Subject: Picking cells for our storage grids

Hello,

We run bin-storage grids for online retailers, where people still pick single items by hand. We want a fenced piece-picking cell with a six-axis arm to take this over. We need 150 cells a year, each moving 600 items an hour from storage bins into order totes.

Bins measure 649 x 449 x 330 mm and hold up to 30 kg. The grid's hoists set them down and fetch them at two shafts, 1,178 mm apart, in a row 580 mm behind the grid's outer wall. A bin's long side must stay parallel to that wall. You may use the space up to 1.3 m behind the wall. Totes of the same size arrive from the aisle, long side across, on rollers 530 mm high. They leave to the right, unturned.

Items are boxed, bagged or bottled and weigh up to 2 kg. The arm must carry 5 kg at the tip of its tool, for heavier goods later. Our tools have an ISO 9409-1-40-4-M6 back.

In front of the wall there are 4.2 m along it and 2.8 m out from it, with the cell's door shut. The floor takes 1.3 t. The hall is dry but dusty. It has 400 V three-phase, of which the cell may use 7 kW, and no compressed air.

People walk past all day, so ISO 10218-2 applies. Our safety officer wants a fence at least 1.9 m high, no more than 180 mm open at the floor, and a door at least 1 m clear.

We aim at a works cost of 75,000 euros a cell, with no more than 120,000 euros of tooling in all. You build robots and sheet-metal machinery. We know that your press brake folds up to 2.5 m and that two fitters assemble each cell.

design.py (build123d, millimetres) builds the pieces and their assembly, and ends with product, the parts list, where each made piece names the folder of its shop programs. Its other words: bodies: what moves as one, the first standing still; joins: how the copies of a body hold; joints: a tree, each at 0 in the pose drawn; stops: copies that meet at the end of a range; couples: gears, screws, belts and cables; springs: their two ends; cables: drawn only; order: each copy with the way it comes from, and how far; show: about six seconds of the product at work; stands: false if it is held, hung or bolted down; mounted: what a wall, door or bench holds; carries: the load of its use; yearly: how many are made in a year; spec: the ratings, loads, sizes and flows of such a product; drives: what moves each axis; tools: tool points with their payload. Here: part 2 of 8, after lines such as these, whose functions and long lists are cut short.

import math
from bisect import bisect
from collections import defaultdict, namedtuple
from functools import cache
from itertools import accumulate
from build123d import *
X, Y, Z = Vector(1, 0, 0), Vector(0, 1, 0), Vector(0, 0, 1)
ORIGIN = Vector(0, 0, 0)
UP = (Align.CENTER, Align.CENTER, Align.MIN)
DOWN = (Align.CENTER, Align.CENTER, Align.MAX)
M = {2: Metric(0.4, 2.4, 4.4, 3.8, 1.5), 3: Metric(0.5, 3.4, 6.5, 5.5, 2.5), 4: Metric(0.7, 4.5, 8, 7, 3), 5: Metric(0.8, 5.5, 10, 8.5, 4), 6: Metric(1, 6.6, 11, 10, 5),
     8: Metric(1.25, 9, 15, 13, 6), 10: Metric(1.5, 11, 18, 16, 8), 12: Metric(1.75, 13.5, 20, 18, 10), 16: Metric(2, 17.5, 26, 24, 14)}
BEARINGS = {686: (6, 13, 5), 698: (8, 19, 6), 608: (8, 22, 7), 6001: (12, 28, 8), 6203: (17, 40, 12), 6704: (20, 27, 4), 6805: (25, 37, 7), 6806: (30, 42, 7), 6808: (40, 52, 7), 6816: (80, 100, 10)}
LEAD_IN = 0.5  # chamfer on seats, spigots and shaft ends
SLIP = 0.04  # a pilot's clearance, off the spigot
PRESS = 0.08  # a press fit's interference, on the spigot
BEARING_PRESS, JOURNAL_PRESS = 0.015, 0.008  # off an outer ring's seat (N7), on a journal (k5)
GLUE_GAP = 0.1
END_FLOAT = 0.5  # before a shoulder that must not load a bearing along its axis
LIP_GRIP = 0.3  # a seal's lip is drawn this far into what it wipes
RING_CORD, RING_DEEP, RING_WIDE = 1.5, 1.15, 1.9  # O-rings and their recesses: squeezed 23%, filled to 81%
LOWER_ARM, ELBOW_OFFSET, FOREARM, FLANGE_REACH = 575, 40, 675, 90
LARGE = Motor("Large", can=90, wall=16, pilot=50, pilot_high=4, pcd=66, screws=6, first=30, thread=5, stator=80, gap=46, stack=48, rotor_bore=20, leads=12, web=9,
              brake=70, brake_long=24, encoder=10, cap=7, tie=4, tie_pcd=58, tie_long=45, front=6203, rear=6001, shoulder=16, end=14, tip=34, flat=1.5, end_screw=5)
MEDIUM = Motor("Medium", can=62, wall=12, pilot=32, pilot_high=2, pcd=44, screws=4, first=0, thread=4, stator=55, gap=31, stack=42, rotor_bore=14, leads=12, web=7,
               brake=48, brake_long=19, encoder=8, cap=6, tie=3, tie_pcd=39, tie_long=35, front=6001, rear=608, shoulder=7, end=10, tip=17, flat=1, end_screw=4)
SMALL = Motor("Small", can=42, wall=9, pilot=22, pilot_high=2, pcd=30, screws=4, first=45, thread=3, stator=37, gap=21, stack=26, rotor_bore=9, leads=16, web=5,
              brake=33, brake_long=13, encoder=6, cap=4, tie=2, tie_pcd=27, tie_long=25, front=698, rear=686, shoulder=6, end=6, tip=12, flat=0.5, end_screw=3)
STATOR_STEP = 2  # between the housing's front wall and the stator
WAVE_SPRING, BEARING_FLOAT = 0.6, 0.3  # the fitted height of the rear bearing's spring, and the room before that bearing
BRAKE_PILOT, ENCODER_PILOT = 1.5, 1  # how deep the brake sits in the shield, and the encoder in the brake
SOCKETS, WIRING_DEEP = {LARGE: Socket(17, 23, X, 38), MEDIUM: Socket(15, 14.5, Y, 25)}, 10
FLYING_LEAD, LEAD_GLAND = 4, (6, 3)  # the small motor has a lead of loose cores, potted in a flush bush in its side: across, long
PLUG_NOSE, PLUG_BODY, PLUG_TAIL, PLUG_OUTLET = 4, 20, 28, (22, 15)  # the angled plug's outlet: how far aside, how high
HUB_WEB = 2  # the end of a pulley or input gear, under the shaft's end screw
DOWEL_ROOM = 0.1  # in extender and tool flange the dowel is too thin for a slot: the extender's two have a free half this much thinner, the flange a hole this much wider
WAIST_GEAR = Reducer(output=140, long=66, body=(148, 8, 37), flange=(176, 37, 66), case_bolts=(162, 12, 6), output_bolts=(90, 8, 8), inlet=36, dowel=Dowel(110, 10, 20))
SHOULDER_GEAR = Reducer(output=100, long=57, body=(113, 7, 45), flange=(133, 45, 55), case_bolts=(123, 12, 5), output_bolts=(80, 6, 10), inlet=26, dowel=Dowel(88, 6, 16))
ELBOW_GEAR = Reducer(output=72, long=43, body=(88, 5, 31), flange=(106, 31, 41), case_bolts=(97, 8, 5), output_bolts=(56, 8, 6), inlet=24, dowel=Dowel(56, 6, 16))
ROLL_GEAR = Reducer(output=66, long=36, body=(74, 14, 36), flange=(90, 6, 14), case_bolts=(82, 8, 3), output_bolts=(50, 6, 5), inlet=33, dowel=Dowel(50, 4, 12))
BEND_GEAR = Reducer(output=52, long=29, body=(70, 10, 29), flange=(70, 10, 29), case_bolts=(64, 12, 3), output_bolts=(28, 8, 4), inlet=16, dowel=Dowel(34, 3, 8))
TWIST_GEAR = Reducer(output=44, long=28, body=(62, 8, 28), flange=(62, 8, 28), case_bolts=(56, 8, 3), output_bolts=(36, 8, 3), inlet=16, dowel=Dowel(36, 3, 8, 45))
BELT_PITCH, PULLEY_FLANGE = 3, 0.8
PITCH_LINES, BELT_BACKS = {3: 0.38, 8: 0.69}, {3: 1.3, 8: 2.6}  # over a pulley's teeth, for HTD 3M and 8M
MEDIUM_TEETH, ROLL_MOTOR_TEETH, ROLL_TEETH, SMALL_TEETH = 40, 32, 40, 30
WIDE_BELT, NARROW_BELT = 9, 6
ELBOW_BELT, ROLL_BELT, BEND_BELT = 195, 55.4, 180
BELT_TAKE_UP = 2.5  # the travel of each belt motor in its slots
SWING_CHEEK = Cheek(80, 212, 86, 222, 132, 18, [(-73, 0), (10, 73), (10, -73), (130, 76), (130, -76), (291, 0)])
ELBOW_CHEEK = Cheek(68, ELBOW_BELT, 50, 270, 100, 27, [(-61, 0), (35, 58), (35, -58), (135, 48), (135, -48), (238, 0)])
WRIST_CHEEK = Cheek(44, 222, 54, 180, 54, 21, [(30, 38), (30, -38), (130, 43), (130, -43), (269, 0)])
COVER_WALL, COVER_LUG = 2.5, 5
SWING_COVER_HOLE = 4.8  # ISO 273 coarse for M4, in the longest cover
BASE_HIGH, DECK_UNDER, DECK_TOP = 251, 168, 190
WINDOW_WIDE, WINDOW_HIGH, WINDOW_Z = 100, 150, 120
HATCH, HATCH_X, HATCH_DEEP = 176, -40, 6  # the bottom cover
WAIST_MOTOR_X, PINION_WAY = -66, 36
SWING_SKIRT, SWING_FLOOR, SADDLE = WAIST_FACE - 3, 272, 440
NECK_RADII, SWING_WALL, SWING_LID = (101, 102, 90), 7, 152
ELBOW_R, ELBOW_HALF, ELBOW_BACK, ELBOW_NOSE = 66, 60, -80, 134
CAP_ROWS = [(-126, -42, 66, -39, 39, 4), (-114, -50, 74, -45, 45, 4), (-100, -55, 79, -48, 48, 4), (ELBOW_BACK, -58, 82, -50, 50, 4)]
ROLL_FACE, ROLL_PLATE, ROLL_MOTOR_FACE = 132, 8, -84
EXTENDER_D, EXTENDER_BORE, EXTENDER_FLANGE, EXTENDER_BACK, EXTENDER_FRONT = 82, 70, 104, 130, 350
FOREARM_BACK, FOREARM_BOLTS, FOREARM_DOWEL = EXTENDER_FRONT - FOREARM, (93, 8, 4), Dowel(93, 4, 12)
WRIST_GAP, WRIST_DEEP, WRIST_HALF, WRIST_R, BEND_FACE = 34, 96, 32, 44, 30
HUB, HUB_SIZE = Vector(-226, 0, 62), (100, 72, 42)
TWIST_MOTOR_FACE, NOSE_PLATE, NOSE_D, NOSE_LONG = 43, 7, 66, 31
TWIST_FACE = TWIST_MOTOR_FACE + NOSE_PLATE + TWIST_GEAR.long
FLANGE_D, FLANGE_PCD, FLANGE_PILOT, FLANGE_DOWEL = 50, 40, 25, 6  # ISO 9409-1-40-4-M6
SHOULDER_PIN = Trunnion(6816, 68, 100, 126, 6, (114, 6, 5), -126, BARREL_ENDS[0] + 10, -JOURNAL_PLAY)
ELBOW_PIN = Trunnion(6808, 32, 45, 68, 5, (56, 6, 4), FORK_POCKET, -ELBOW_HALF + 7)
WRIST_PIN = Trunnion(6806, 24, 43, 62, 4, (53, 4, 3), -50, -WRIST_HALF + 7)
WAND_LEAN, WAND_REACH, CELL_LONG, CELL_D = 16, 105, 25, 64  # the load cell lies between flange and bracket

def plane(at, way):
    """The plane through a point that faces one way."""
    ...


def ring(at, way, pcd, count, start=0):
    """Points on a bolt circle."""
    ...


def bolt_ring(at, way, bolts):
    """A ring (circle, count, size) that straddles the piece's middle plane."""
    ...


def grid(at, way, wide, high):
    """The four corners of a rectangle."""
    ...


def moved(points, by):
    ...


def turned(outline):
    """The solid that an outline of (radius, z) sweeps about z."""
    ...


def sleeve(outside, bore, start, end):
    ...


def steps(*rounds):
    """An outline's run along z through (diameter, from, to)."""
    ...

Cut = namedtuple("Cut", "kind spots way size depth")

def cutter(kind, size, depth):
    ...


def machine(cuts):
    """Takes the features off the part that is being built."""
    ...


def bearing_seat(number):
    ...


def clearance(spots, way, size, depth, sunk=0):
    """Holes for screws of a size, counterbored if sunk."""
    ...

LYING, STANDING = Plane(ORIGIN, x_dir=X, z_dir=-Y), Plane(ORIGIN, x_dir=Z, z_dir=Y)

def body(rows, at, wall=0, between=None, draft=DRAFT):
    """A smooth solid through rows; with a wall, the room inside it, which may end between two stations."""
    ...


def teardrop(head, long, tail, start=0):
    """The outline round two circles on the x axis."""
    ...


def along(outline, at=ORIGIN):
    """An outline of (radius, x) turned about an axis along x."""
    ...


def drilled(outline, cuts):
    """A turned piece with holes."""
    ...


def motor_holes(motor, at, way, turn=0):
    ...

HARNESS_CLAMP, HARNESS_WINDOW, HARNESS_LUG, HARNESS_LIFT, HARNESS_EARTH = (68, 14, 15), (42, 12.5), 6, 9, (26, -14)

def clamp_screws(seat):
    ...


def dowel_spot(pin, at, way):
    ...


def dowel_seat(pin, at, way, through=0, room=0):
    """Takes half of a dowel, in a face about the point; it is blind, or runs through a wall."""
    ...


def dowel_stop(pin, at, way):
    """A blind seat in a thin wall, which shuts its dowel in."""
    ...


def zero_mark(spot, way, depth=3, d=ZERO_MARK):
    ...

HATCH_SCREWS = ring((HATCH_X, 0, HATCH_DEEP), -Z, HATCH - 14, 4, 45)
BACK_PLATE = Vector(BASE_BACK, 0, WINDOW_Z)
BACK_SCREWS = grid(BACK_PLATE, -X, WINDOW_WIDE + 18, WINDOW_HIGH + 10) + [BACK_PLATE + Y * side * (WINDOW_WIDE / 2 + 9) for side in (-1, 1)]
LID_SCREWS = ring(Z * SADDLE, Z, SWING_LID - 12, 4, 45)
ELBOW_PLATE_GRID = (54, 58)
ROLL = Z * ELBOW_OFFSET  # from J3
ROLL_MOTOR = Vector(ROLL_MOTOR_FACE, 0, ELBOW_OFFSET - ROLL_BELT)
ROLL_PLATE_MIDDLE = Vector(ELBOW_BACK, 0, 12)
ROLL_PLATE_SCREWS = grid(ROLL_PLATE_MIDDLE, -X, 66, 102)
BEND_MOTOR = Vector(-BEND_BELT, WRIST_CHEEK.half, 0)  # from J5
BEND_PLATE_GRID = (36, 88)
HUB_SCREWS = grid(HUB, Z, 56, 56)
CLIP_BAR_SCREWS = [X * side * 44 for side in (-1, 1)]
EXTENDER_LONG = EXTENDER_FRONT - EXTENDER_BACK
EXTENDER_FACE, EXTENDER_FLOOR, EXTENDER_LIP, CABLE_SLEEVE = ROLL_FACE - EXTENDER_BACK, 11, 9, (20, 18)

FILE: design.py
EXTENDER_OUTSIDE = [(EXTENDER_D / 2 - 1, 0), *steps((EXTENDER_D, 1, EXTENDER_LONG - EXTENDER_LIP)), (EXTENDER_FLANGE / 2 - 2, EXTENDER_LONG - EXTENDER_LIP),
                    *steps((EXTENDER_FLANGE, EXTENDER_LONG - EXTENDER_LIP + 2, EXTENDER_LONG), (EXTENDER_BORE + 6 - SLIP, EXTENDER_LONG, EXTENDER_LONG + 3.5)), (EXTENDER_BORE / 2 + 2.5, EXTENDER_LONG + 4)]
EXTENDER_INSIDE = [*steps((ROLL_GEAR.output, 0, EXTENDER_FACE), (CABLE_SLEEVE[0] + GLUE_GAP, EXTENDER_FACE, EXTENDER_FLOOR), (EXTENDER_BORE, EXTENDER_FLOOR, EXTENDER_LONG + 4))]
EXTENDER_CUTS = [*clearance(bolt_ring(Z * EXTENDER_FACE, -Z, ROLL_GEAR.output_bolts), -Z, 5, EXTENDER_FLOOR - EXTENDER_FACE),
                 dowel_stop(ROLL_GEAR.dowel, Z * EXTENDER_FACE, -Z),
                 *clearance(bolt_ring(Z * EXTENDER_LONG, Z, FOREARM_BOLTS), Z, 4, EXTENDER_LIP), dowel_stop(FOREARM_DOWEL, Z * EXTENDER_LONG, Z)]
EXTENDER_MARK = zero_mark(Vector(0, EXTENDER_D / 2, 8), Y, 2)


def make_extender():
    return drilled(EXTENDER_OUTSIDE + EXTENDER_INSIDE[::-1], [*EXTENDER_CUTS, EXTENDER_MARK])


def cover_dish(cheek, wall):
    edge = [(0, 0), (0.45, 0.8), (0.8, 3.5), (1, 9)]  # share of the height, inset
    return [Plane.XY.offset(share * (cheek.cover - wall)) * teardrop(cheek.head - inset - wall, cheek.long, cheek.tail - inset - wall) for share, inset in edge]


def cover_hollow(cheek):
    """The room under a cover, between the bosses of its screws."""
    with BuildPart() as hollow:
        loft(cover_dish(cheek, COVER_WALL))
        with Locations(*cheek.screws):
            Cone(5.6, 6.2, cheek.cover, align=UP, mode=Mode.SUBTRACT)
    return hollow.part


def side_cover(cheek, hole=M[4].clear):
    """A moulded teardrop dish with sunk screws round its rim."""
    sink = M[4].sink + hole - M[4].clear
    with BuildPart() as cover:
        loft(cover_dish(cheek, 0))
        add(cover_hollow(cheek), mode=Mode.SUBTRACT)
        with Locations(*cheek.screws):
            add(turned([(0, 0), *steps((hole, 0, COVER_LUG)), (sink / 2 - 0.2, COVER_LUG), (sink / 2 + 0.2, cheek.cover), (0, cheek.cover)]), mode=Mode.SUBTRACT)
    return cover.part


def make_swing_cover():
    return side_cover(SWING_CHEEK, SWING_COVER_HOLE)


def make_elbow_cover():
    return side_cover(ELBOW_CHEEK)


def make_wrist_cover():
    return side_cover(WRIST_CHEEK)


CAP_SCREWS = [ROLL_PLATE_MIDDLE - X * ROLL_PLATE + Y * side * 37 for side in (-1, 1)]


def make_elbow_cap():
    """Over the roll belt and the loop of the wrist cables."""
    with BuildPart() as cap:
        add(body(CAP_ROWS, LYING))
        add(body([(CAP_ROWS[0][0] + COVER_WALL, *CAP_ROWS[0][1:]), (CAP_ROWS[1][0] + 1.5, *CAP_ROWS[1][1:]), CAP_ROWS[2], (ELBOW_BACK + 1, *CAP_ROWS[3][1:])], LYING, COVER_WALL)
            - [along([(0, -50), (6, -50), (6, 0), (0, 0)], spot) for spot in CAP_SCREWS], mode=Mode.SUBTRACT)
        machine(clearance(moved(CAP_SCREWS, -X * 45), -X, 4, 45, sunk=45 - COVER_LUG))
    return cap.part


HUB_SOCKETS = [Vector(x, 0, HUB_SIZE[2] - 8) for x in (-16, 16)]


def make_hub():
    """The connector box on the forearm, with a guard rim round its sockets."""
    long, wide, high = HUB_SIZE
    with BuildPart() as hub:
        with BuildSketch():
            RectangleRounded(long - 4, wide, 18)
        extrude(amount=high, taper=4)
        fillet(hub.edges().group_by(Axis.Z)[-1], 2)
        with BuildSketch(Plane.XY.offset(high)):
            RectangleRounded(long - 20, wide - 16, 11)
        extrude(amount=-8, mode=Mode.SUBTRACT)
        with BuildSketch():
            RectangleRounded(long - 16, 42, 12)
        extrude(amount=high - 11, mode=Mode.SUBTRACT)
        machine([*clearance(moved(HUB_SCREWS, Z * high - HUB), Z, 3, high, sunk=high - COVER_LUG), Cut("drill", HUB_SOCKETS, Z, 12, 4)])
    return hub.part


# ---------------------------------------------------------------- motors, gearing and the small pieces of the arm
Stations = namedtuple("Stations", "stator_front stator_back shield rear brake encoder cap end gland")


def stations(m):
    """Where each part of a motor begins, behind its mounting face."""
    front = -m.wall - STATOR_STEP
    shield = front - m.stack - m.leads
    brake = shield - m.web
    cap = brake - m.brake_long - m.encoder
    return Stations(front, front - m.stack, shield, brake + WAVE_SPRING, brake, brake - m.brake_long, cap, cap - cap_thick(m), shield + m.leads / 2)


def cap_thick(m):
    return m.cap + WIRING_DEEP * (m in SOCKETS)


def race(number):
    """The outside of a bearing's inner ring."""
    bore, outside, _ = BEARINGS[number]
    return round(bore + 0.32 * (outside - bore), 1)


def bearing_ring(seat, track, wide):
    """Chamfered where it sits against a shoulder."""
    edge = math.copysign(0.3, track - seat)
    return turned([(seat / 2 + edge, 0), (seat / 2, 0.3), (seat / 2, wide - 0.3), (seat / 2 + edge, wide), (track / 2, wide), (track / 2, 0)])


def inner_ring(number):
    return bearing_ring(BEARINGS[number][0], race(number), BEARINGS[number][2])


def outer_ring(number):
    return bearing_ring(BEARINGS[number][1], race(number) + 0.5, BEARINGS[number][2])


SHAFT_SEAL = (17, 32, 5)  # in the large motors


def housing_outlines(m):
    """Outside and inside, from the front."""
    at, (_, seat, wide) = stations(m), BEARINGS[m.front]
    end, lip = at.brake + 2, math.ceil(race(m.front) + 2)
    outside = [(m.pilot / 2 - LEAD_IN, m.pilot_high), *steps((m.pilot - SLIP, m.pilot_high - LEAD_IN, 0)), (m.can / 2 - LEAD_IN, 0), *steps((m.can, -LEAD_IN, end))]
    seal = [(SHAFT_SEAL[1], m.pilot_high, m.pilot_high - SHAFT_SEAL[2]), (lip, m.pilot_high - SHAFT_SEAL[2], wide - m.wall)] if m is LARGE else [(lip, m.pilot_high, wide - m.wall)]
    inside = [*steps(*seal, (seat - BEARING_PRESS, wide - m.wall, LEAD_IN - m.wall)), (seat / 2 + LEAD_IN, -m.wall),
              *steps((m.stator - 2, -m.wall, at.stator_front), (m.stator + GLUE_GAP, at.stator_front, end + LEAD_IN)), (m.stator / 2 + LEAD_IN, end)]
    return outside, inside


def socket_plane(m):
    """The mouth of a motor's socket; its z looks outward, and an angled plug's cable leaves against its x."""
    return Plane((SOCKETS[m].radius, 0, stations(m).end), SOCKETS[m].key, -Z)


def gland_plane(m):
    """The inner end of a flying lead's bush; its z looks outward."""
    return plane((m.can / 2 - 0.3 - LEAD_GLAND[1], 0, stations(m).gland), X)


def housing_cuts(m):
    side = [] if m in SOCKETS else [Cut("drill", [Vector(m.can / 2, 0, stations(m).gland)], X, LEAD_GLAND[0], LEAD_GLAND[1] + 2)]
    return [Cut("tap", motor_holes(m, ORIGIN, Z), Z, m.thread, m.wall + 2), *side]


def make_motor_housing(m):
    outside, inside = housing_outlines(m)
    return drilled(outside + inside[::-1], housing_cuts(m))


def shield_outlines(m):
    """The rear bearing's seat opens toward the brake, and leaves the bearing room to slide as the motor warms. Its rim centres the brake."""
    at, (_, seat, wide) = stations(m), BEARINGS[m.rear]
    spigot, boss, lip, rim = m.stator + GLUE_GAP + PRESS, at.shield + 3, at.rear + wide + BEARING_FLOAT, at.brake - BRAKE_PILOT
    outside = [*steps((seat + 5, boss, at.shield)), (spigot / 2 - LEAD_IN, at.shield), *steps((spigot, at.shield - LEAD_IN, at.brake + 2), (m.can, at.brake + 2, rim))]
    return outside, [*steps((math.ceil(race(m.rear) + 1.5), boss, lip), (seat, lip, at.brake + LEAD_IN)), (seat / 2 + LEAD_IN, at.brake),
                     *steps((m.brake, at.brake, rim + LEAD_IN)), (m.brake / 2 + LEAD_IN, rim)]


def ties(m, z):
    """Three screws hold cap, encoder and brake to the shield."""
    return ring(Z * z, Z, m.tie_pcd, 3, 60)


def on_tie_circle(m, z, turn):
    return ring(Z * z, Z, m.tie_pcd, 1, turn)[0]


def lead_way(m, z):
    """Where the leads pass shield, brake and encoder: under the cap's socket, or clear of the flying lead."""
    return on_tie_circle(m, z, 0 if m in SOCKETS else 120)


def lead_hole(m):
    return m.thread + 2


def motor_earth(m):
    """The seat of the earth tag on the shield's bare inner face; the tag lies along x."""
    start, end = [on_tie_circle(m, stations(m).shield, turn) for turn in (240, 290)]
    return Plane(start, end - start, Z)


def shield_cuts(m):
    at = stations(m)
    return [Cut("tap", ties(m, at.brake), -Z, m.tie, m.web + 2), Cut("tap", [motor_earth(m).offset(-m.web).origin], -Z, 3, m.web + 2), Cut("drill", [lead_way(m, at.brake)], -Z, lead_hole(m), m.web + 1)]


def make_motor_shield(m):
    outside, inside = shield_outlines(m)
    return drilled(outside + inside[::-1], shield_cuts(m))


def wave_spring(m):
    """Presses from the brake's face on the rear bearing's outer ring."""
    seat, at = BEARINGS[m.rear][1], stations(m)
    return sleeve(seat - 0.4, round(0.8 * seat), at.brake, at.rear)


def lead_bush(m):
    return sleeve(lead_hole(m) + 0.2, lead_hole(m) - 1, 0, m.web)


def rotor_ends(m):
    at = stations(m)
    return at.stator_front - m.stack // 8, at.stator_back + m.stack // 8


def shaft_outline(m):
    at, (front, back) = stations(m), rotor_ends(m)
    tail, (journal, _, wide), end = at.cap + 1, BEARINGS[m.rear], m.end - SLIP / 2
    return [(end / 2 - LEAD_IN, m.tip), *steps((end, m.tip - LEAD_IN, m.shoulder), (BEARINGS[m.front][0] + JOURNAL_PRESS, m.shoulder, -m.wall), (math.floor(race(m.front) - 0.3), -m.wall, front), (m.rotor_bore - GLUE_GAP, front, back),
                                               (math.floor(race(m.rear) - 0.1), back, at.rear + wide), (journal + JOURNAL_PRESS, at.rear + wide, tail + LEAD_IN)), (journal / 2 - LEAD_IN, tail)]


def flat_cut(d, flat, start, end):
    """The flat that keys a hub to its shaft, on the +x side."""
    return Cut("face", [Vector(d / 2 - flat, 0, (start + end) / 2)], X, (d + 2, abs(end - start)), flat + 1)


def shaft_cuts(m):
    at = stations(m)
    return [flat_cut(m.end, m.flat, m.shoulder + 0.5, m.tip + 1), flat_cut(BEARINGS[m.rear][0], m.flat, at.brake, at.cap), Cut("tap", [Z * m.tip], Z, m.end_screw, 2.4 * m.end_screw)]


def make_motor_shaft(m):
    outline = shaft_outline(m)
    return drilled([(0, m.tip), *outline, (0, outline[-1][1])], shaft_cuts(m))


def d_bore(d, flat, start, end, round_for=0):
    """The room for a shaft with a flat."""
    with BuildPart() as room:
        with Locations((0, 0, start)):
            Cylinder(d / 2, end - start, align=UP)
        machine([flat_cut(d, flat, start + round_for, end)])
    return room.part


def stator(m):
    """The lamination stack, with its winding heads."""
    at, (front, back) = stations(m), rotor_ends(m)
    with BuildPart() as part:
        add(turned(steps((m.stator, at.stator_front, back), (m.stator - 4, back, at.stator_back), (m.gap + 5, at.stator_back, back), (m.gap, back, front), (m.gap + 5, front, at.stator_front))))
        with Locations((0, 0, back)), PolarLocations(m.gap / 2, 12):
            Box(3, m.gap / 20, front - back, align=UP, mode=Mode.SUBTRACT)
    return part.part


def rotor(m):
    """Ten magnets on a steel ring."""
    front, back = rotor_ends(m)
    with BuildPart() as part:
        add(sleeve(m.gap - 1, m.rotor_bore, back, front))
        with Locations((0, 0, back)), PolarLocations(m.gap / 2, 10):
            Box(m.gap / 6, m.gap / 25, front - back, align=UP, mode=Mode.SUBTRACT)
    return part.part


def disc_d(m):
    return m.tie_pcd - 2 * m.tie - 3


def ring_unit(m, start, end, disc, spigot=0, recess=0):
    """The metal body of a brake or encoder, round a disc of that thickness, with a notch for the leads."""
    hub, middle, way = BEARINGS[m.rear][0] * 1.5, (start + end) / 2, lead_way(m, 0).normalized()
    with BuildPart() as part:
        add(sleeve(m.brake - SLIP, hub + 1, end, start))
        add(sleeve(disc_d(m) + 1, hub, middle - disc / 2 - 0.3, middle + disc / 2 + 0.3), mode=Mode.SUBTRACT)
        if spigot:
            add(sleeve(2 * hub - SLIP, hub + 1, start, start + spigot))
        if recess:
            add(sleeve(2 * hub, hub, end, end + recess + 0.2), mode=Mode.SUBTRACT)
        with Locations(Plane(lead_way(m, middle) - way * (lead_hole(m) - 1) / 2, way, Z)):
            Box(m.brake / 2, lead_hole(m), start - end + 4, align=(Align.MIN, Align.CENTER, Align.CENTER), mode=Mode.SUBTRACT)
        machine(clearance(ties(m, start), Z, m.tie, start - end))
    return part.part


def disc_unit(m, start, end, disc):
    """The hub and disc that turn in it."""
    shaft, middle = BEARINGS[m.rear][0], (start + end) / 2
    with BuildPart() as part:
        add(turned([(0, start - 1), *steps((shaft * 1.5, start - 1, middle + disc / 2), (disc_d(m), middle + disc / 2, middle - disc / 2), (shaft * 1.5, middle - disc / 2, end + 1)), (0, end + 1)]))
        add(d_bore(shaft, m.flat, end, start), mode=Mode.SUBTRACT)
    return part.part


def brake(m):
    return ring_unit(m, stations(m).brake, stations(m).encoder, 3, recess=ENCODER_PILOT)


def brake_disc(m):
    return disc_unit(m, stations(m).brake, stations(m).encoder, 3)


def encoder(m):
    return ring_unit(m, stations(m).encoder, stations(m).cap, 1, spigot=ENCODER_PILOT)


def encoder_disc(m):
    return disc_unit(m, stations(m).encoder, stations(m).cap, 1)


def cap_outlines(m):
    """Its rim stays clear of the shield, so that its screws clamp encoder and brake, metal on metal."""
    at = stations(m)
    chamfer, rim = cap_thick(m) // 4, at.brake - BRAKE_PILOT - 0.5
    return [(m.can / 2 - chamfer, at.end), *steps((m.can, at.end + chamfer, rim))], steps((m.can - 4, at.cap, rim))


def cap_blank(m):
    outside, inside = cap_outlines(m)
    return [(0, outside[0][1]), *outside, *inside[::-1], (0, inside[0][1])]


def cap_cuts(m):
    at = stations(m)
    holes = clearance(ties(m, at.end), -Z, m.tie, cap_thick(m), sunk=cap_thick(m) - m.cap + m.tie)
    if m not in SOCKETS:
        return holes
    socket = SOCKETS[m]
    return [Cut("pocket", [Vector(socket.radius, 0, at.cap)], Z, socket.room, WIRING_DEEP), *holes, Cut("drill", [socket_plane(m).origin], -Z, socket.d + GLUE_GAP, m.cap + 1)]


def make_motor_cap(m):
    return drilled(cap_blank(m), cap_cuts(m))


def plug_thread(m):
    return SOCKETS[m].d - 3


def motor_socket(m):
    """Keyed, for one plug with the motor's phases and earth and the brake's and the encoder's cores; its mouth is at z = 0."""
    with BuildPart() as part:
        add(turned([(0, -m.cap), *steps((SOCKETS[m].d, -m.cap, 0), (plug_thread(m), 0, -PLUG_NOSE - 1)), (0, -PLUG_NOSE - 1)]))
        with Locations((plug_thread(m) / 2 - 2.5, 0, -PLUG_NOSE - 1)):
            Box(1.2, 1.5, PLUG_NOSE, align=UP)
    return part.part


def motor_plug(m, angled=False):
    """Its coupling screw, which is drawn as one with it, locks it in the socket."""
    aside, high = PLUG_OUTLET
    with BuildPart() as part:
        add(turned([(0, -PLUG_NOSE), *steps((plug_thread(m), -PLUG_NOSE, 0), (SOCKETS[m].d - 1, 0, 2), (SOCKETS[m].d + 1, 2, PLUG_BODY)), (0, PLUG_BODY)]))
        with Locations((plug_thread(m) / 2 - 2.5, 0, -PLUG_NOSE)):
            Box(1.6, 1.9, PLUG_NOSE, align=UP, mode=Mode.SUBTRACT)
        with Locations(plane(Z * high, -X) if angled else Plane.XY):
            Cylinder(4.5, aside if angled else PLUG_TAIL, align=UP)
    return part.part


# The harness ends under the forearm's near cover, in three slim plugs for the leads of bend motor, twist motor and connector box.
# Each passes the cable sleeve and the roll plate beside the other two cables. Plug and socket meet at z = 0
SLIM_PLUG, SLIM_SOCKET, SLIM_NOSE, SLIM_BODY, SLIM_LONG, SLIM_TAIL = 12, 12.5, (9, 8), 25, 36, 9
CLIP_PITCH, CLIP_SUNK, CLIP_WALL, CLIP_MOUTH, CLIP_BAR = 22, 9, 1.5, 11.5, (97, 12, 3)


def make_slim_plug():
    d, long = SLIM_NOSE
    return turned([(0, -long), *steps((d, -long, 0), (SLIM_PLUG, 0, SLIM_BODY), (SLIM_TAIL, SLIM_BODY, SLIM_LONG)), (0, SLIM_LONG)])


def make_slim_socket():
    d, long = SLIM_NOSE
    return turned([(0, -SLIM_LONG), *steps((SLIM_TAIL, -SLIM_LONG, -SLIM_BODY), (SLIM_SOCKET, -SLIM_BODY, 0), (d, 0, -long)), (0, -long)])


def make_clip_bar():
    """Hangs in the forearm's window by its two ears, with a spring clip for each of the three sockets."""
    long, wide, thick = CLIP_BAR
    inside, floor = 1.5 * CLIP_PITCH - 1, CLIP_SUNK + SLIM_SOCKET / 2 + 1
    half = [(long / 2, 0), (long / 2, thick), (inside, thick), (inside, -floor), (0, -floor), (0, -floor - thick), (inside + thick, -floor - thick), (inside + thick, 0)]
    with BuildPart() as bar:
        with BuildSketch(Plane.XZ):
            Polygon(*half, align=None)
            mirror(about=Plane.YZ)
            with Locations((0, -CLIP_SUNK)), GridLocations(CLIP_PITCH, 0, 3, 1):
                Circle(SLIM_SOCKET / 2 + CLIP_WALL)
                Circle(SLIM_SOCKET / 2, mode=Mode.SUBTRACT)
                Rectangle(CLIP_MOUTH, SLIM_SOCKET, align=(Align.CENTER, Align.MIN), mode=Mode.SUBTRACT)
            with Locations((0, 4 - CLIP_SUNK)):
                Rectangle(2 * inside, CLIP_SUNK, align=(Align.CENTER, Align.MIN), mode=Mode.SUBTRACT)
        extrude(amount=wide / 2, both=True)
        machine(clearance(moved(CLIP_BAR_SCREWS, Z * thick), Z, 3, thick))
    return bar.part


TAG_THICK, TAG_REACH, TAG_BARREL = 0.5, 11, 2.5


def earth_tag(size):
    """A small ring terminal with its crimp barrel along x."""
    with BuildPart() as tag:
        add(sleeve(2 * size, size + 0.2, 0, TAG_THICK))
        with Locations((size - 0.5, 0, 0)):
            Box(3, TAG_BARREL, TAG_THICK, align=(Align.MIN, Align.CENTER, Align.MIN))
        with Locations((TAG_REACH, 0, 0)):
            Box(TAG_REACH - size - 1.5, TAG_BARREL, TAG_BARREL, align=(Align.MAX, Align.CENTER, Align.MIN))
    return tag.part


def hub_bore(m):
    """What a pulley or input gear loses to the shaft's end and its screw; z = 0 is the shaft's shoulder."""
    deep = m.tip - m.shoulder + 0.3
    return [d_bore(m.end, m.flat, 0, deep, 0.5), turned([(0, 0), *steps((M[m.end_screw].clear, 0, deep + HUB_WEB), (M[m.end_screw].sink + 0.5, deep + HUB_WEB, 60)), (0, 60)])]


def hub_top(m):
    return m.tip - m.shoulder + 0.3 + HUB_WEB


def belt_radius(teeth, pitch=BELT_PITCH):
    """Over the teeth of a pulley."""
    return teeth * pitch / math.pi / 2 - PITCH_LINES[pitch]


def pulley(teeth, high, room, flange=0, pitch=BELT_PITCH):
    """With flanges of that thickness, or with none."""
    tip = belt_radius(teeth, pitch)
    with BuildPart() as part:
        Cylinder(tip, high, align=UP)
        with PolarLocations(tip - 0.12 * pitch, teeth):
            Cylinder(0.3 * pitch, high, align=UP, mode=Mode.SUBTRACT)
        if flange:
            with Locations((0, 0, 0), (0, 0, high - flange)):
                Cylinder(tip + 2.75 * flange, flange, align=UP)
        add(room, mode=Mode.SUBTRACT)
    return part.part


ROLL_TUBE, TUBE_BEARING, SLEEVE_BEARING = (25, 21, 28, 1), 6805, 6704  # journals, bore, middle, flats


# Only the motors' pulleys have flanges: a belt is hooked over that one, and slid sideways onto the reducer's
def make_medium_pulley():
    return pulley(MEDIUM_TEETH, hub_top(MEDIUM), hub_bore(MEDIUM), PULLEY_FLANGE)


def make_roll_motor_pulley():
    """Small enough that a driver passes it, and the belt, to the motor's screws."""
    return pulley(ROLL_MOTOR_TEETH, hub_top(MEDIUM), hub_bore(MEDIUM), PULLEY_FLANGE)


def make_small_pulley():
    return pulley(SMALL_TEETH, hub_top(SMALL), hub_bore(SMALL), PULLEY_FLANGE)


def make_elbow_pulley():
    return pulley(MEDIUM_TEETH, hub_top(MEDIUM), hub_bore(MEDIUM))


def make_bend_pulley():
    return pulley(SMALL_TEETH, hub_top(SMALL), hub_bore(SMALL))


def make_roll_pulley():
    """Its outer end seats the bearing of the cable sleeve."""
    high, (seat, wide) = hub_top(MEDIUM), bearing_seat(SLEEVE_BEARING)
    return pulley(ROLL_TEETH, high, [d_bore(ROLL_TUBE[0] + GLUE_GAP, ROLL_TUBE[3], 0, high), Pos(0, 0, high) * cutter("seat", seat, wide)])


def belt(first, long, second, wide, pitch=BELT_PITCH):
    """Round two pulleys on the x axis; its teeth are left off."""
    radii = belt_radius(first, pitch), belt_radius(second, pitch)
    with BuildPart() as part:
        extrude(teardrop(radii[0] + BELT_BACKS[pitch], long, radii[1] + BELT_BACKS[pitch]), amount=wide)
        extrude(teardrop(radii[0] + 0.02, long, radii[1] + 0.02), amount=wide, mode=Mode.SUBTRACT)
    return part.part


def make_elbow_belt():
    return belt(MEDIUM_TEETH, ELBOW_BELT, MEDIUM_TEETH, WIDE_BELT)


def make_roll_belt():
    return belt(ROLL_TEETH, ROLL_BELT, ROLL_MOTOR_TEETH, WIDE_BELT)


def make_bend_belt():
    return belt(SMALL_TEETH, BEND_BELT, SMALL_TEETH, NARROW_BELT)


def reducer_case(gear, room, extra=()):
    """A reducer's case round its output, whose bearing runs in a groove; room is the rest of its bore, as (diameter, from, to)."""
    (first, start, middle), (second, _, end) = sorted((gear.body, gear.flange), key=lambda part: part[1])
    fit = lambda d: d - SLIP
    outside = steps((fit(first), start, middle), (fit(second), middle, end)) if first != second else steps((fit(first), start, end))
    inside = steps((gear.output + 0.2, start, start + 1.9), (gear.output + 4.2, start + 1.9, start + 4.1), *((d, start + 4.1 if k == 0 else a, b) for k, (d, a, b) in enumerate(room)))
    holes = clearance(bolt_ring(Z * gear.flange[2], Z, gear.case_bolts), Z, gear.case_bolts[2], gear.flange[2] - gear.flange[1] - 0.9)
    return drilled(outside + inside[::-1], [hole._replace(kind="pocket", depth=gear.flange[2] - gear.flange[1]) for hole in holes] + list(extra))


def reducer_output(gear, long, inside, cuts):
    start = min(gear.body[1], gear.flange[1])
    d = gear.output - SLIP
    dowel_hole = Cut("pocket", [dowel_spot(gear.dowel, ORIGIN, Z)], -Z, gear.dowel.d, gear.dowel.long / 2)
    return drilled([(d / 2 - LEAD_IN, 0), *steps((d, LEAD_IN, start + 2), (d + 4, start + 2, start + 4), (d, start + 4, long)), *inside], [*cuts, dowel_hole])


def output_taps(gear, deep):
    """Tapped holes in a reducer's output face."""
    return Cut("pocket", bolt_ring(ORIGIN, -Z, gear.output_bolts), -Z, gear.output_bolts[2], deep)


def through_bolts(gear):
    """Sunk holes for screws that run through a cycloidal reducer's carrier."""
    spots, size = bolt_ring(Z * gear.long, Z, gear.output_bolts), gear.output_bolts[2]
    return [Cut("pocket", spots, Z, M[size].clear, gear.long), Cut("pocket", spots, Z, M[size].head + 0.6, size + 1)]


WAIST_TAPS, ROLL_TAPS, BEND_TAPS, TWIST_TAPS = output_taps(WAIST_GEAR, 18), output_taps(ROLL_GEAR, 10), output_taps(BEND_GEAR, 10), output_taps(TWIST_GEAR, 10)
INPUT_GEAR = (24, 31)  # across, long
WAIST_CARRIER, ROLL_CARRIER, FLAT_CARRIER = 40, 14, 17  # how far the outputs reach into their cases


def make_waist_case():
    g = WAIST_GEAR
    return reducer_case(g, [(g.output + 0.2, 0, WAIST_CARRIER + 1), (g.inlet + 7, WAIST_CARRIER + 1, g.long)], [Cut("pocket", [Vector(WAIST_MOTOR_X, 0, g.long)], Z, INPUT_GEAR[0] + 2, g.long - WAIST_CARRIER)])


def make_waist_output():
    """With the sleeve that guards the harness."""
    g = WAIST_GEAR
    return reducer_output(g, WAIST_CARRIER, steps((g.inlet + 6, WAIST_CARRIER, g.long), (g.inlet, g.long, 0)), [WAIST_TAPS])


def make_shoulder_case():
    return reducer_case(SHOULDER_GEAR, [(SHOULDER_GEAR.output + 0.2, 0, SHOULDER_GEAR.flange[2])])


def make_shoulder_output():
    g = SHOULDER_GEAR
    return reducer_output(g, g.long, [(0, g.long), (0, 40), *steps((g.inlet, 40, 0))], through_bolts(g))


def make_elbow_case():
    return reducer_case(ELBOW_GEAR, [(ELBOW_GEAR.output + 0.2, 0, ELBOW_GEAR.flange[2])])

INPUT_RACE = (28, 30, 34)


def make_elbow_output():
    g = ELBOW_GEAR
    return reducer_output(g, g.long, [*steps((g.inlet, g.long, INPUT_RACE[2] + 0.1), (INPUT_RACE[0] + 0.2, INPUT_RACE[2] + 0.1, INPUT_RACE[1]), (g.inlet, INPUT_RACE[1], 4)), (0, 4), (0, 0)], through_bolts(g))


# Across the wave generator, and how far the cup reaches. The gear is 2.4 larger: 50.8 in the bend's size 20, 43.2 in the twist's size 17
FLEXSPLINES = {ROLL_GEAR: (52, 26), BEND_GEAR: (48.4, 25), TWIST_GEAR: (40.8, 22)}


def wave_case(gear, carrier, mouth):
    cam, end = FLEXSPLINES[gear]
    return reducer_case(gear, [(gear.output + 0.2, 0, carrier + 0.5), (cam + 2.6, carrier + 0.5, end + 0.5), (mouth, end + 0.5, max(gear.body[2], gear.flange[2]))])


def flexspline(gear, carrier):
    cam, end = FLEXSPLINES[gear]
    return steps((cam + 2.4, carrier, end), (cam + 0.4, end, carrier))


def wave_generator(gear):
    cam, end = FLEXSPLINES[gear]
    return sleeve(cam, gear.inlet - 1, end - 6, end)


def make_roll_case():
    return wave_case(ROLL_GEAR, ROLL_CARRIER, ROLL_GEAR.inlet + 0.2)


def make_roll_output():
    return reducer_output(ROLL_GEAR, ROLL_CARRIER, flexspline(ROLL_GEAR, ROLL_CARRIER) + steps((CABLE_SLEEVE[0] + 1, ROLL_CARRIER, 0)), [ROLL_TAPS])


def make_bend_case():
    return wave_case(BEND_GEAR, FLAT_CARRIER, BEND_GEAR.inlet + 0.2)


def make_bend_output():
    return reducer_output(BEND_GEAR, FLAT_CARRIER, [*flexspline(BEND_GEAR, FLAT_CARRIER), (0, FLAT_CARRIER), (0, 0)], [BEND_TAPS])


TWIST_PILOT, TWIST_CARRIER = 20, 13


def make_twist_case():
    return wave_case(TWIST_GEAR, TWIST_CARRIER, FLEXSPLINES[TWIST_GEAR][0] + 1)


def make_twist_output():
    return reducer_output(TWIST_GEAR, TWIST_CARRIER, [*flexspline(TWIST_GEAR, TWIST_CARRIER), (0, TWIST_CARRIER), (0, 3), *steps((TWIST_PILOT, 3, 0))], [TWIST_TAPS])


def make_input_gear():
    """The pinion that is sold with a cycloidal reducer."""
    d, long = INPUT_GEAR
    with BuildPart() as gear:
        Cylinder(d / 2, long, align=UP)
        with Locations((0, 0, long)), PolarLocations(d / 2, 14):
            Cylinder(1.6, 9, align=DOWN, mode=Mode.SUBTRACT)
        add(hub_bore(LARGE), mode=Mode.SUBTRACT)
    return gear.part


def stub_input(m, d, start, end, face):
    """A reducer's input, which ends as the shaft of motor m does if that motor's face lies at z = face."""
    outline = [(0, start), *steps((d, start, end), (BEARINGS[m.front][0], end, face + m.shoulder), (m.end - SLIP / 2, face + m.shoulder, face + m.tip)), (0, face + m.tip)]
    return drilled(outline, [flat_cut(m.end, m.flat, face + m.shoulder + 0.5, face + m.tip + 1), stub_tap(m, face)])


def stub_tap(m, face):
    return Cut("pocket", [Z * (face + m.tip)], Z, m.end_screw, 2.5 * m.end_screw)


def make_elbow_input():
    return stub_input(MEDIUM, ELBOW_GEAR.inlet - 0.2, 4.2, ELBOW_GEAR.long, ELBOW_GEAR.long) + sleeve(INPUT_RACE[0], ELBOW_GEAR.inlet - 2, *INPUT_RACE[1:])


BEND_STUB = BEND_MOTOR.Y - BEND_FACE  # level with the bend motor's face


def make_bend_input():
    return stub_input(SMALL, BEND_GEAR.inlet, FLAT_CARRIER + 0.7, BEND_GEAR.long, BEND_STUB) + wave_generator(BEND_GEAR)


ROLL_INPUT_END = 40


def make_roll_input():
    with BuildPart() as cam:
        with Locations((0, 0, ROLL_CARRIER + 0.7)):
            Cylinder(ROLL_GEAR.inlet / 2, ROLL_INPUT_END - ROLL_CARRIER - 0.7, align=UP)
        add(wave_generator(ROLL_GEAR))
        add(Pos(0, 0, ROLL_INPUT_END) * Rot(180, 0, 0) * d_bore(ROLL_TUBE[0], ROLL_TUBE[3], 0, 30, 4), mode=Mode.SUBTRACT)
    return cam.part


def make_twist_input():
    face = TWIST_FACE - TWIST_MOTOR_FACE - SMALL.shoulder
    with BuildPart() as cam:
        Cylinder(TWIST_GEAR.inlet / 2, face - TWIST_CARRIER - 1, align=UP)
        add(Pos(0, 0, face) * Rot(180, 0, 0) * wave_generator(TWIST_GEAR))
        add(hub_bore(SMALL), mode=Mode.SUBTRACT)
    return cam.part


# The roll axis's drive tube; its z is x from J3. The wrist's cables run through it. To change its belt they are unplugged in the forearm,
# and drawn back one after the other with their plugs on
ROLL_PULLEY_BACK = ROLL_MOTOR_FACE - MEDIUM.shoulder - hub_top(MEDIUM)
TUBE_BACK, TUBE_SHOULDERS = ROLL_PULLEY_BACK + BEARINGS[SLEEVE_BEARING][2] + END_FLOAT, (ELBOW_BACK - 1, ROLL_FACE - ROLL_INPUT_END - END_FLOAT)
TUBE_FRONT, TUBE_PRESS = TUBE_SHOULDERS[1] + 22, 0.012
DRIVE_TUBE = [(ROLL_TUBE[0] / 2 - LEAD_IN, TUBE_FRONT), *steps((ROLL_TUBE[0] - SLIP / 2, TUBE_FRONT - LEAD_IN, TUBE_SHOULDERS[1]), (ROLL_TUBE[2], *TUBE_SHOULDERS[::-1]), (ROLL_TUBE[0] + TUBE_PRESS, TUBE_SHOULDERS[0], TUBE_BACK + LEAD_IN)),
              (ROLL_TUBE[0] / 2 - LEAD_IN, TUBE_BACK)]
DRIVE_TUBE_CUTS = [flat_cut(ROLL_TUBE[0], ROLL_TUBE[3], TUBE_SHOULDERS[1] + 4, TUBE_FRONT + 1), flat_cut(ROLL_TUBE[0], ROLL_TUBE[3], TUBE_BACK - 1, ROLL_MOTOR_FACE - MEDIUM.shoulder)]
CABLE_SLEEVE_ENDS, SLEEVE_EDGE = (ROLL_PULLEY_BACK - 3.2, EXTENDER_BACK + EXTENDER_FLOOR), 0.3
CABLE_SLEEVE_OUTSIDE = [((CABLE_SLEEVE[0] - SLIP) / 2 - SLEEVE_EDGE, CABLE_SLEEVE_ENDS[0]),
                        *steps((CABLE_SLEEVE[0] - SLIP, CABLE_SLEEVE_ENDS[0] + SLEEVE_EDGE, TUBE_BACK + 2), (CABLE_SLEEVE[0], TUBE_BACK + 4, CABLE_SLEEVE_ENDS[1]))]
CABLE_SLEEVE_INSIDE = [(CABLE_SLEEVE[1] / 2 + SLEEVE_EDGE, CABLE_SLEEVE_ENDS[0]), *steps((CABLE_SLEEVE[1], CABLE_SLEEVE_ENDS[0] + SLEEVE_EDGE, CABLE_SLEEVE_ENDS[1] - SLEEVE_EDGE)),
                       (CABLE_SLEEVE[1] / 2 + SLEEVE_EDGE, CABLE_SLEEVE_ENDS[1])]


def make_drive_tube():
    return drilled(DRIVE_TUBE + steps((ROLL_TUBE[1], TUBE_BACK, TUBE_FRONT)), DRIVE_TUBE_CUTS)


def make_cable_sleeve():
    """Turns with the forearm inside the drive tube, so that the cables don't rub on the fast shaft. Its rear end runs in the roll pulley's bearing."""
    return turned(CABLE_SLEEVE_OUTSIDE + CABLE_SLEEVE_INSIDE[::-1])


def trunnion_outlines(pin):
    """From the tip; z = 0 is the flange's seat."""
    journal, _, wide = BEARINGS[pin.bearing]
    tip = pin.seat - pin.tip
    shoulder = math.floor(race(pin.bearing) - 1)
    outside = [(journal / 2 - LEAD_IN, tip), *steps((journal + pin.oversize, tip + LEAD_IN, tip + wide + END_FLOAT), (shoulder, tip + wide + END_FLOAT, tip + wide + 2)), (pin.pilot / 2 - LEAD_IN, tip + wide + 2),
               *steps((pin.pilot - SLIP, tip + wide + 2 + LEAD_IN, 0), (pin.flange, 0, pin.thick))]
    return outside, [(pin.bore / 2 + 1, tip), *steps((pin.bore, tip + 1, pin.thick - 2)), (pin.bore / 2 + 2, pin.thick)]


def trunnion_holes(pin):
    return clearance(bolt_ring(Z * pin.thick, Z, pin.bolts), Z, pin.bolts[2], pin.thick)


def trunnion(pin):
    outside, inside = trunnion_outlines(pin)
    return drilled(outside + inside[::-1], trunnion_holes(pin))


def make_shoulder_trunnion():
    return trunnion(SHOULDER_PIN)


def make_elbow_trunnion():
    return trunnion(ELBOW_PIN)


def make_wrist_trunnion():
    return trunnion(WRIST_PIN)


# The wrist's nose carries the twist motor behind it and the twist reducer in front; z = 0 is the motor's face
NOSE_OUTSIDE = [(NOSE_D / 2 - LEAD_IN, NOSE_LONG), *steps((NOSE_D, NOSE_LONG - LEAD_IN, 0), (SMALL.can + 4 - SLIP, 0, -2.5))]
NOSE_INSIDE = [(TWIST_GEAR.body[0] / 2 + LEAD_IN, NOSE_LONG), *steps((TWIST_GEAR.body[0], NOSE_LONG - LEAD_IN, NOSE_PLATE), (SMALL.pilot, NOSE_PLATE, 0), (SMALL.can + 0.6, 0, -2.5))]
NOSE_SUNK = 3.5
NOSE_CUTS = [*clearance(motor_holes(SMALL, Z * NOSE_PLATE, Z), Z, 3, NOSE_PLATE, sunk=NOSE_SUNK), *clearance(bolt_ring(Z * NOSE_PLATE, Z, TWIST_GEAR.case_bolts), Z, 3, NOSE_PLATE)]
NOSE_MARK = zero_mark(ring(Z * (NOSE_LONG - 4), Z, NOSE_D, 1, 225)[0], (-X - Y).normalized(), depth=0.5, d=1)


def make_wrist_nose():
    return drilled(NOSE_OUTSIDE + NOSE_INSIDE[::-1], [*NOSE_CUTS, NOSE_MARK])


FLANGE_THICK, FLANGE_SUNK = FLANGE_REACH - TWIST_FACE, 4
FLANGE_OUTSIDE = [(FLANGE_D / 2 - LEAD_IN, FLANGE_THICK), *steps((FLANGE_D, FLANGE_THICK - LEAD_IN, 0), (TWIST_PILOT - SLIP, 0, -2)), (TWIST_PILOT / 2 - LEAD_IN, -2.5)]
FLANGE_INSIDE = [(FLANGE_PILOT / 2 + LEAD_IN, FLANGE_THICK), *steps((FLANGE_PILOT, FLANGE_THICK - LEAD_IN, FLANGE_THICK - 6), (14, FLANGE_THICK - 6, -2.5))]
FLANGE_TAPS = ring(Z * FLANGE_THICK, Z, FLANGE_PCD, 4, 45)
FLANGE_SCREWS = bolt_ring(Z * FLANGE_THICK, Z, TWIST_GEAR.output_bolts)
FLANGE_PIN = Vector(FLANGE_PCD / 2, 0, FLANGE_THICK)
FLANGE_CUTS = [Cut("tap", FLANGE_TAPS, Z, 6, FLANGE_THICK + 2), Cut("drill", FLANGE_SCREWS, Z, M[3].clear, FLANGE_THICK + 1), Cut("pocket", FLANGE_SCREWS, Z, 6, FLANGE_SUNK), Cut("seat", [FLANGE_PIN], Z, FLANGE_DOWEL, FLANGE_THICK + 1),
               dowel_seat(TWIST_GEAR.dowel._replace(turn=180), Z * FLANGE_THICK, Z, FLANGE_THICK, DOWEL_ROOM)]
FLANGE_MARK = zero_mark(Vector(0, -FLANGE_D / 2, 3), -Y, 1)


def make_tool_flange():
    """ISO 9409-1-40-4-M6."""
    return drilled(FLANGE_OUTSIDE + FLANGE_INSIDE[::-1], [*FLANGE_CUTS, FLANGE_MARK])


def motor_plate(m, size, thick, screws):
    """Carries a belt motor. Its slots run along x, the way of the belt."""
    with BuildPart() as plate:
        with BuildSketch():
            RectangleRounded(*size, m.thread * 2)
            Circle(m.pilot / 2 + 0.15, mode=Mode.SUBTRACT)
            with PolarLocations(m.pcd / 2, m.screws, m.first):
                Circle(M[m.thread].clear / 2, mode=Mode.SUBTRACT)
            with GridLocations(*screws, 2, 2):
                SlotCenterToCenter(BELT_TAKE_UP, M[m.thread].clear, mode=Mode.SUBTRACT)
            with GridLocations(size[0] - 3 * thick, 0, 2, 1):
                Circle(thick / 2, mode=Mode.SUBTRACT)
        extrude(amount=thick)
    return plate.part


ELBOW_PLATE, BEND_PLATE = 4, 3


def make_elbow_motor_plate():
    return motor_plate(MEDIUM, (71, 68), ELBOW_PLATE, ELBOW_PLATE_GRID[::-1])


def make_bend_motor_plate():
    return motor_plate(SMALL, (50, 96), BEND_PLATE, BEND_PLATE_GRID)


# The roll plate lies as it does in the elbow, about J3
ROLL_PLATE_SIZE, ROLL_PLATE_BACK = (90, 130, 30), ELBOW_BACK - ROLL_PLATE
CABLE_HOLE, CABLE_SLOT, WRIST_LEAD, LEAD_PITCH = Vector(ROLL_PLATE_BACK, -31.5, ELBOW_OFFSET), (14, 12), 4.5, 5  # the slot: wide, stretch; the three cables lie side by side in it
TENSION_RING, TENSION_EYE, TENSION_RING_AT = (54, 26, 2), 31, Plane((ROLL_PLATE_BACK, 0, ROLL_MOTOR.Z), -Z, -X)  # outside, bore, thickness
GUARD_AT, GUARD_SCREWS = Plane(ROLL + X * ROLL_PLATE_BACK, Z, -X), [Vector(28, -14), Vector(-6, 31)]
ROLL_PLATE_CUTS = [
    Cut("pocket", [ROLL + X * ROLL_PLATE_BACK], -X, BEARINGS[TUBE_BEARING][1] - 4, ROLL_PLATE),
    Cut("seat", [ROLL + X * ROLL_PLATE_BACK], -X, *bearing_seat(TUBE_BEARING)),
    Cut("slot", [CABLE_HOLE], -X, CABLE_SLOT, ROLL_PLATE + 0.5),
    Cut("drill", [TENSION_RING_AT.from_local_coords(X * TENSION_EYE)], -X, 7, ROLL_PLATE + 1),
    *clearance(moved(ROLL_PLATE_SCREWS, -X * ROLL_PLATE), -X, 4, ROLL_PLATE),
    Cut("slot", motor_holes(MEDIUM, TENSION_RING_AT.origin, -X), -X, (M[4].clear, BELT_TAKE_UP), ROLL_MOTOR_FACE - ROLL_PLATE_BACK + 0.5),
    Cut("slot", [TENSION_RING_AT.origin], -X, (MEDIUM.pilot + 0.1, BELT_TAKE_UP), ROLL_MOTOR_FACE - ROLL_PLATE_BACK + 0.5),
    Cut("tap", CAP_SCREWS + [GUARD_AT.from_local_coords(p) for p in GUARD_SCREWS], -X, 4, ROLL_PLATE + 2),
    Cut("pocket", [Vector(ELBOW_BACK, 0, ROLL_MOTOR.Z)], X, MEDIUM.can + BELT_TAKE_UP + 1, ELBOW_BACK - ROLL_MOTOR_FACE)]


def make_roll_plate():
    with BuildPart() as plate:
        with BuildSketch(plane(ROLL_PLATE_MIDDLE, -X)):
            RectangleRounded(*ROLL_PLATE_SIZE)
        extrude(amount=ROLL_PLATE)
        machine(ROLL_PLATE_CUTS)
    return plate.part


def flat_piece(outline, thick, holes=()):
    """A laser-cut piece; holes are (diameter, [(x, y), ...])."""
    with BuildPart() as part:
        with BuildSketch():
            add(outline)
            for d, spots in holes:
                with Locations(*spots):
                    Circle(d / 2, mode=Mode.SUBTRACT)
        extrude(amount=thick)
    return part.part


def make_tension_ring():
    """Lies under the heads of the roll motor's screws. A spring gauge in its eye draws the motor along its slots, while the screws are tightened beside the belt."""
    outside, bore, thick = TENSION_RING
    return flat_piece(teardrop(outside / 2, TENSION_EYE, 5), thick, [(bore, [ORIGIN]), (M[4].clear, motor_holes(MEDIUM, ORIGIN, Z)), (4, [X * TENSION_EYE])])


# The belt guard's z runs back from the roll plate, its x up: inside radius, wall, height under the roof, the roof, and how far its walls run down along the belt
GUARD_R, GUARD_WALL, GUARD_HIGH, GUARD_ROOF, GUARD_DOWN, GUARD_LUG = 22, 2, 17, 2.5, 25, 4
BEAD_R = (GUARD_R + GUARD_WALL - CABLE_SLEEVE[1] / 2) / 2
BEAD_TOP = Vector(0, -CABLE_SLEEVE[1] / 2 - BEAD_R, GUARD_HIGH + GUARD_ROOF + BEAD_R)
CABLE_TIE, TIE_BRIDGE = (3.6, 1), 3  # wide, thick; the bridge in the bead that it goes round


def tie_loop(wide, thick):
    """Round the three cables and the bridge under them."""
    inside = (2 * LEAD_PITCH + WRIST_LEAD, WRIST_LEAD + TIE_BRIDGE)
    with BuildPart() as loop:
        with BuildSketch(plane(BEAD_TOP + Z * (WRIST_LEAD - TIE_BRIDGE) / 2, Y)):
            RectangleRounded(inside[0] + 2 * thick, inside[1] + 2 * thick, 2 + thick)
            RectangleRounded(*inside, 2, mode=Mode.SUBTRACT)
        extrude(amount=wide / 2, both=True)
    return loop.part


def make_belt_guard():
    """A hood over the roll pulley and its belt. The wrist's cables are tied to the round bead on its roof, which leads them into the sleeve; the sleeve's end turns in a recess."""
    outside, top = GUARD_R + GUARD_WALL, GUARD_HIGH + GUARD_ROOF
    with BuildPart() as guard:
        with BuildSketch():
            for spot in GUARD_SCREWS:
                SlotCenterPoint(spot * 0.8, spot, 10)
        extrude(amount=GUARD_LUG)
        for radius, high, mode in ((outside, top, Mode.ADD), (GUARD_R, GUARD_HIGH, Mode.SUBTRACT)):
            with BuildSketch():
                Circle(radius)
                Rectangle(GUARD_DOWN, 2 * radius, align=(Align.MAX, Align.CENTER))
            extrude(amount=high, mode=mode)
        Cylinder(CABLE_SLEEVE[0] / 2 + 0.7, top, align=UP, mode=Mode.SUBTRACT)
        with BuildSketch(Plane.XZ), Locations((-BEAD_TOP.Y, top)):
            Circle(BEAD_R)
            Rectangle(2 * BEAD_R, BEAD_R, align=(Align.CENTER, Align.MAX), mode=Mode.SUBTRACT)
        revolve(axis=Axis.Z)
        add(tie_loop(CABLE_TIE[0] + 1, CABLE_TIE[1] + 0.8), mode=Mode.SUBTRACT)
        machine(clearance(moved(GUARD_SCREWS, Z * GUARD_LUG), Z, 4, GUARD_LUG))
    return guard.part


def make_cable_tie():
    with BuildPart() as tie:
        add(tie_loop(*CABLE_TIE))
        with Locations(BEAD_TOP + Vector(-LEAD_PITCH - WRIST_LEAD / 2, 0, 0.5)):
            Box(4, 6, 5, align=(Align.MAX, Align.CENTER, Align.MIN))
    return tie.part


def make_roll_grommet():
    """Slit along one side, so that it goes round the cables once their plugs are through."""
    wide, stretch = CABLE_SLOT
    with BuildPart() as part:
        for long, amount in ((stretch, -ROLL_PLATE), (stretch + 4, 1.5)):
            with BuildSketch():
                SlotCenterToCenter(long, wide + 0.4, rotation=90)
                SlotCenterToCenter(2 * LEAD_PITCH, WRIST_LEAD, rotation=90, mode=Mode.SUBTRACT)
                Rectangle(wide, 0.2, align=(Align.MAX, Align.CENTER), mode=Mode.SUBTRACT)
            extrude(amount=amount)
    return part.part


def seen_on(face, points):
    """Points as (x, y) of a plane."""
    return [(round((q := face.to_local_coords(Vector(p))).X, 3), round(q.Y, 3)) for p in points]


LID = 2


def make_swing_lid():
    return flat_piece(Circle(SWING_LID / 2), LID, [(M[4].clear, seen_on(Plane.XY, LID_SCREWS))])


def make_base_hatch():
    return flat_piece(Circle(HATCH / 2 - 1), LID, [(M[4].clear, seen_on(plane((HATCH_X, 0, 0), -Z), HATCH_SCREWS))])


# The base's rear plate, seen from outside, with the board behind it
BACK_FACE, BACK_THICK = Plane(BACK_PLATE, x_dir=-Y, z_dir=-X), 3
POWER_SOCKET, SIGNAL_SOCKET, RELEASE_BUTTON = (Vector(-20, -42), 40), (Vector(28, -52), 20), (Vector(28, -14), 16)
BOARD_SIZE, BOARD_HOLES, BOARD_AT, BOARD_THICK, STANDOFF = (88, 62), (78, 52), Vector(0, 38), 1.6, 8
PLATE_EARTH = Vector(-2, -4)
BOARD_POSTS = grid(BOARD_AT, Z, *BOARD_HOLES)
SUPPLY_PLUG, BUTTON_PLUG, ENCODER_PLUG = Vector(-26, -23), Vector(-8, -23), Vector(26, -23)
BRAKE_PLUGS = [Vector(11 * k - 27.5, 22) for k in range(6)]


def make_connector_plate():
    return flat_piece(RectangleRounded(WINDOW_WIDE + 34, WINDOW_HIGH + 26, 10), BACK_THICK,
                      [(M[4].clear, seen_on(BACK_FACE, BACK_SCREWS)), (4.2, BOARD_POSTS), (EARTH_STUD[0], [PLATE_EARTH]), *((d + 0.4, [at]) for at, d in (POWER_SOCKET, SIGNAL_SOCKET, RELEASE_BUTTON))])


def make_base_board():
    """Brake release and encoder battery."""
    return flat_piece(RectangleRounded(*BOARD_SIZE, 2), BOARD_THICK, [(3.2, grid(ORIGIN, Z, *BOARD_HOLES))])


BARREL_LONG = 18


def panel_part(thread, head, behind=BARREL_LONG):
    """A socket or button whose threaded barrel passes a panel at z = 0; head is its outline in front."""
    return turned([(0, -behind), *steps((thread, -behind, 0)), *head, (0, head[-1][1])])


def lock_nut(thread):
    with BuildPart() as nut:
        with BuildSketch():
            RegularPolygon(thread / 2 + 3, 6, major_radius=False)
            Circle(thread / 2, mode=Mode.SUBTRACT)
        extrude(amount=4)
    return nut.part


def make_power_socket():
    return panel_part(40, steps((48, 0, 5), (42, 5, 26), (34, 26, 12)))


def make_signal_socket():
    return panel_part(20, steps((26, 0, 4), (23, 4, 20), (17, 20, 8)))


def make_release_button():
    return panel_part(16, steps((20, 0, 3), (13, 3, 5)))


def make_hub_socket():
    return panel_part(12, steps((16, 0, 3), (12, 3, 10), (8, 10, 4)), 10)


def grommet(hole, thick):
    """Its flange lies on z = 0; its lip catches behind a sheet, or grips in a deep hole."""
    return turned([*steps((hole + 3, 1.5, 0), (hole, 0, -thick)), (hole / 2 + 0.6, -thick), (hole / 2 - 0.4, -thick - 2), *steps((hole - 3, -thick - 2, 1.5))])


def o_ring(bore):
    with BuildPart() as part:
        Torus((bore + RING_CORD) / 2, RING_CORD / 2)
    return part.part


def make_harness_clamp():
    """A saddle, which is set over the laid harness. The slit rubber comb that grips each cable under it is left out."""
    long, wide, high = HARNESS_CLAMP
    with BuildPart() as clamp:
        add(block(HARNESS_CLAMP, 3, clearance(clamp_screws(Plane.XY.offset(high)), Z, 4, high, sunk=high - HARNESS_LUG)))
        Box(HARNESS_WINDOW[0], wide, HARNESS_WINDOW[1], align=UP, mode=Mode.SUBTRACT)
    return clamp.part


def lip_seal(bore, outside, wide):
    return turned([(outside / 2 + 0.1, 0), (outside / 2 + 0.1, wide), (bore / 2 + 0.5, wide), (bore / 2 - LIP_GRIP, wide / 2), (bore / 2 + 1, wide / 2 - 0.5), (bore / 2 + 1.2, wide - 1), (outside / 2 - 1, wide - 1), (outside / 2 - 1, 0)])


def make_waist_seal():
    """Presses into the base and wipes the swing's skirt."""
    r, lip = WAIST_GEAR.flange[0] / 2 + 1.1, SWING_SKIRT - BASE_HIGH + LIP_GRIP
    return turned([(r, -7), (r, 0), (r + 1, 0.4), (r + 3, lip), (r + 1.5, lip), (r - 4, -1), (r - 4, -7)])


# ---------------------------------------------------------------- the wand
LEAN = math.radians(WAND_LEAN)
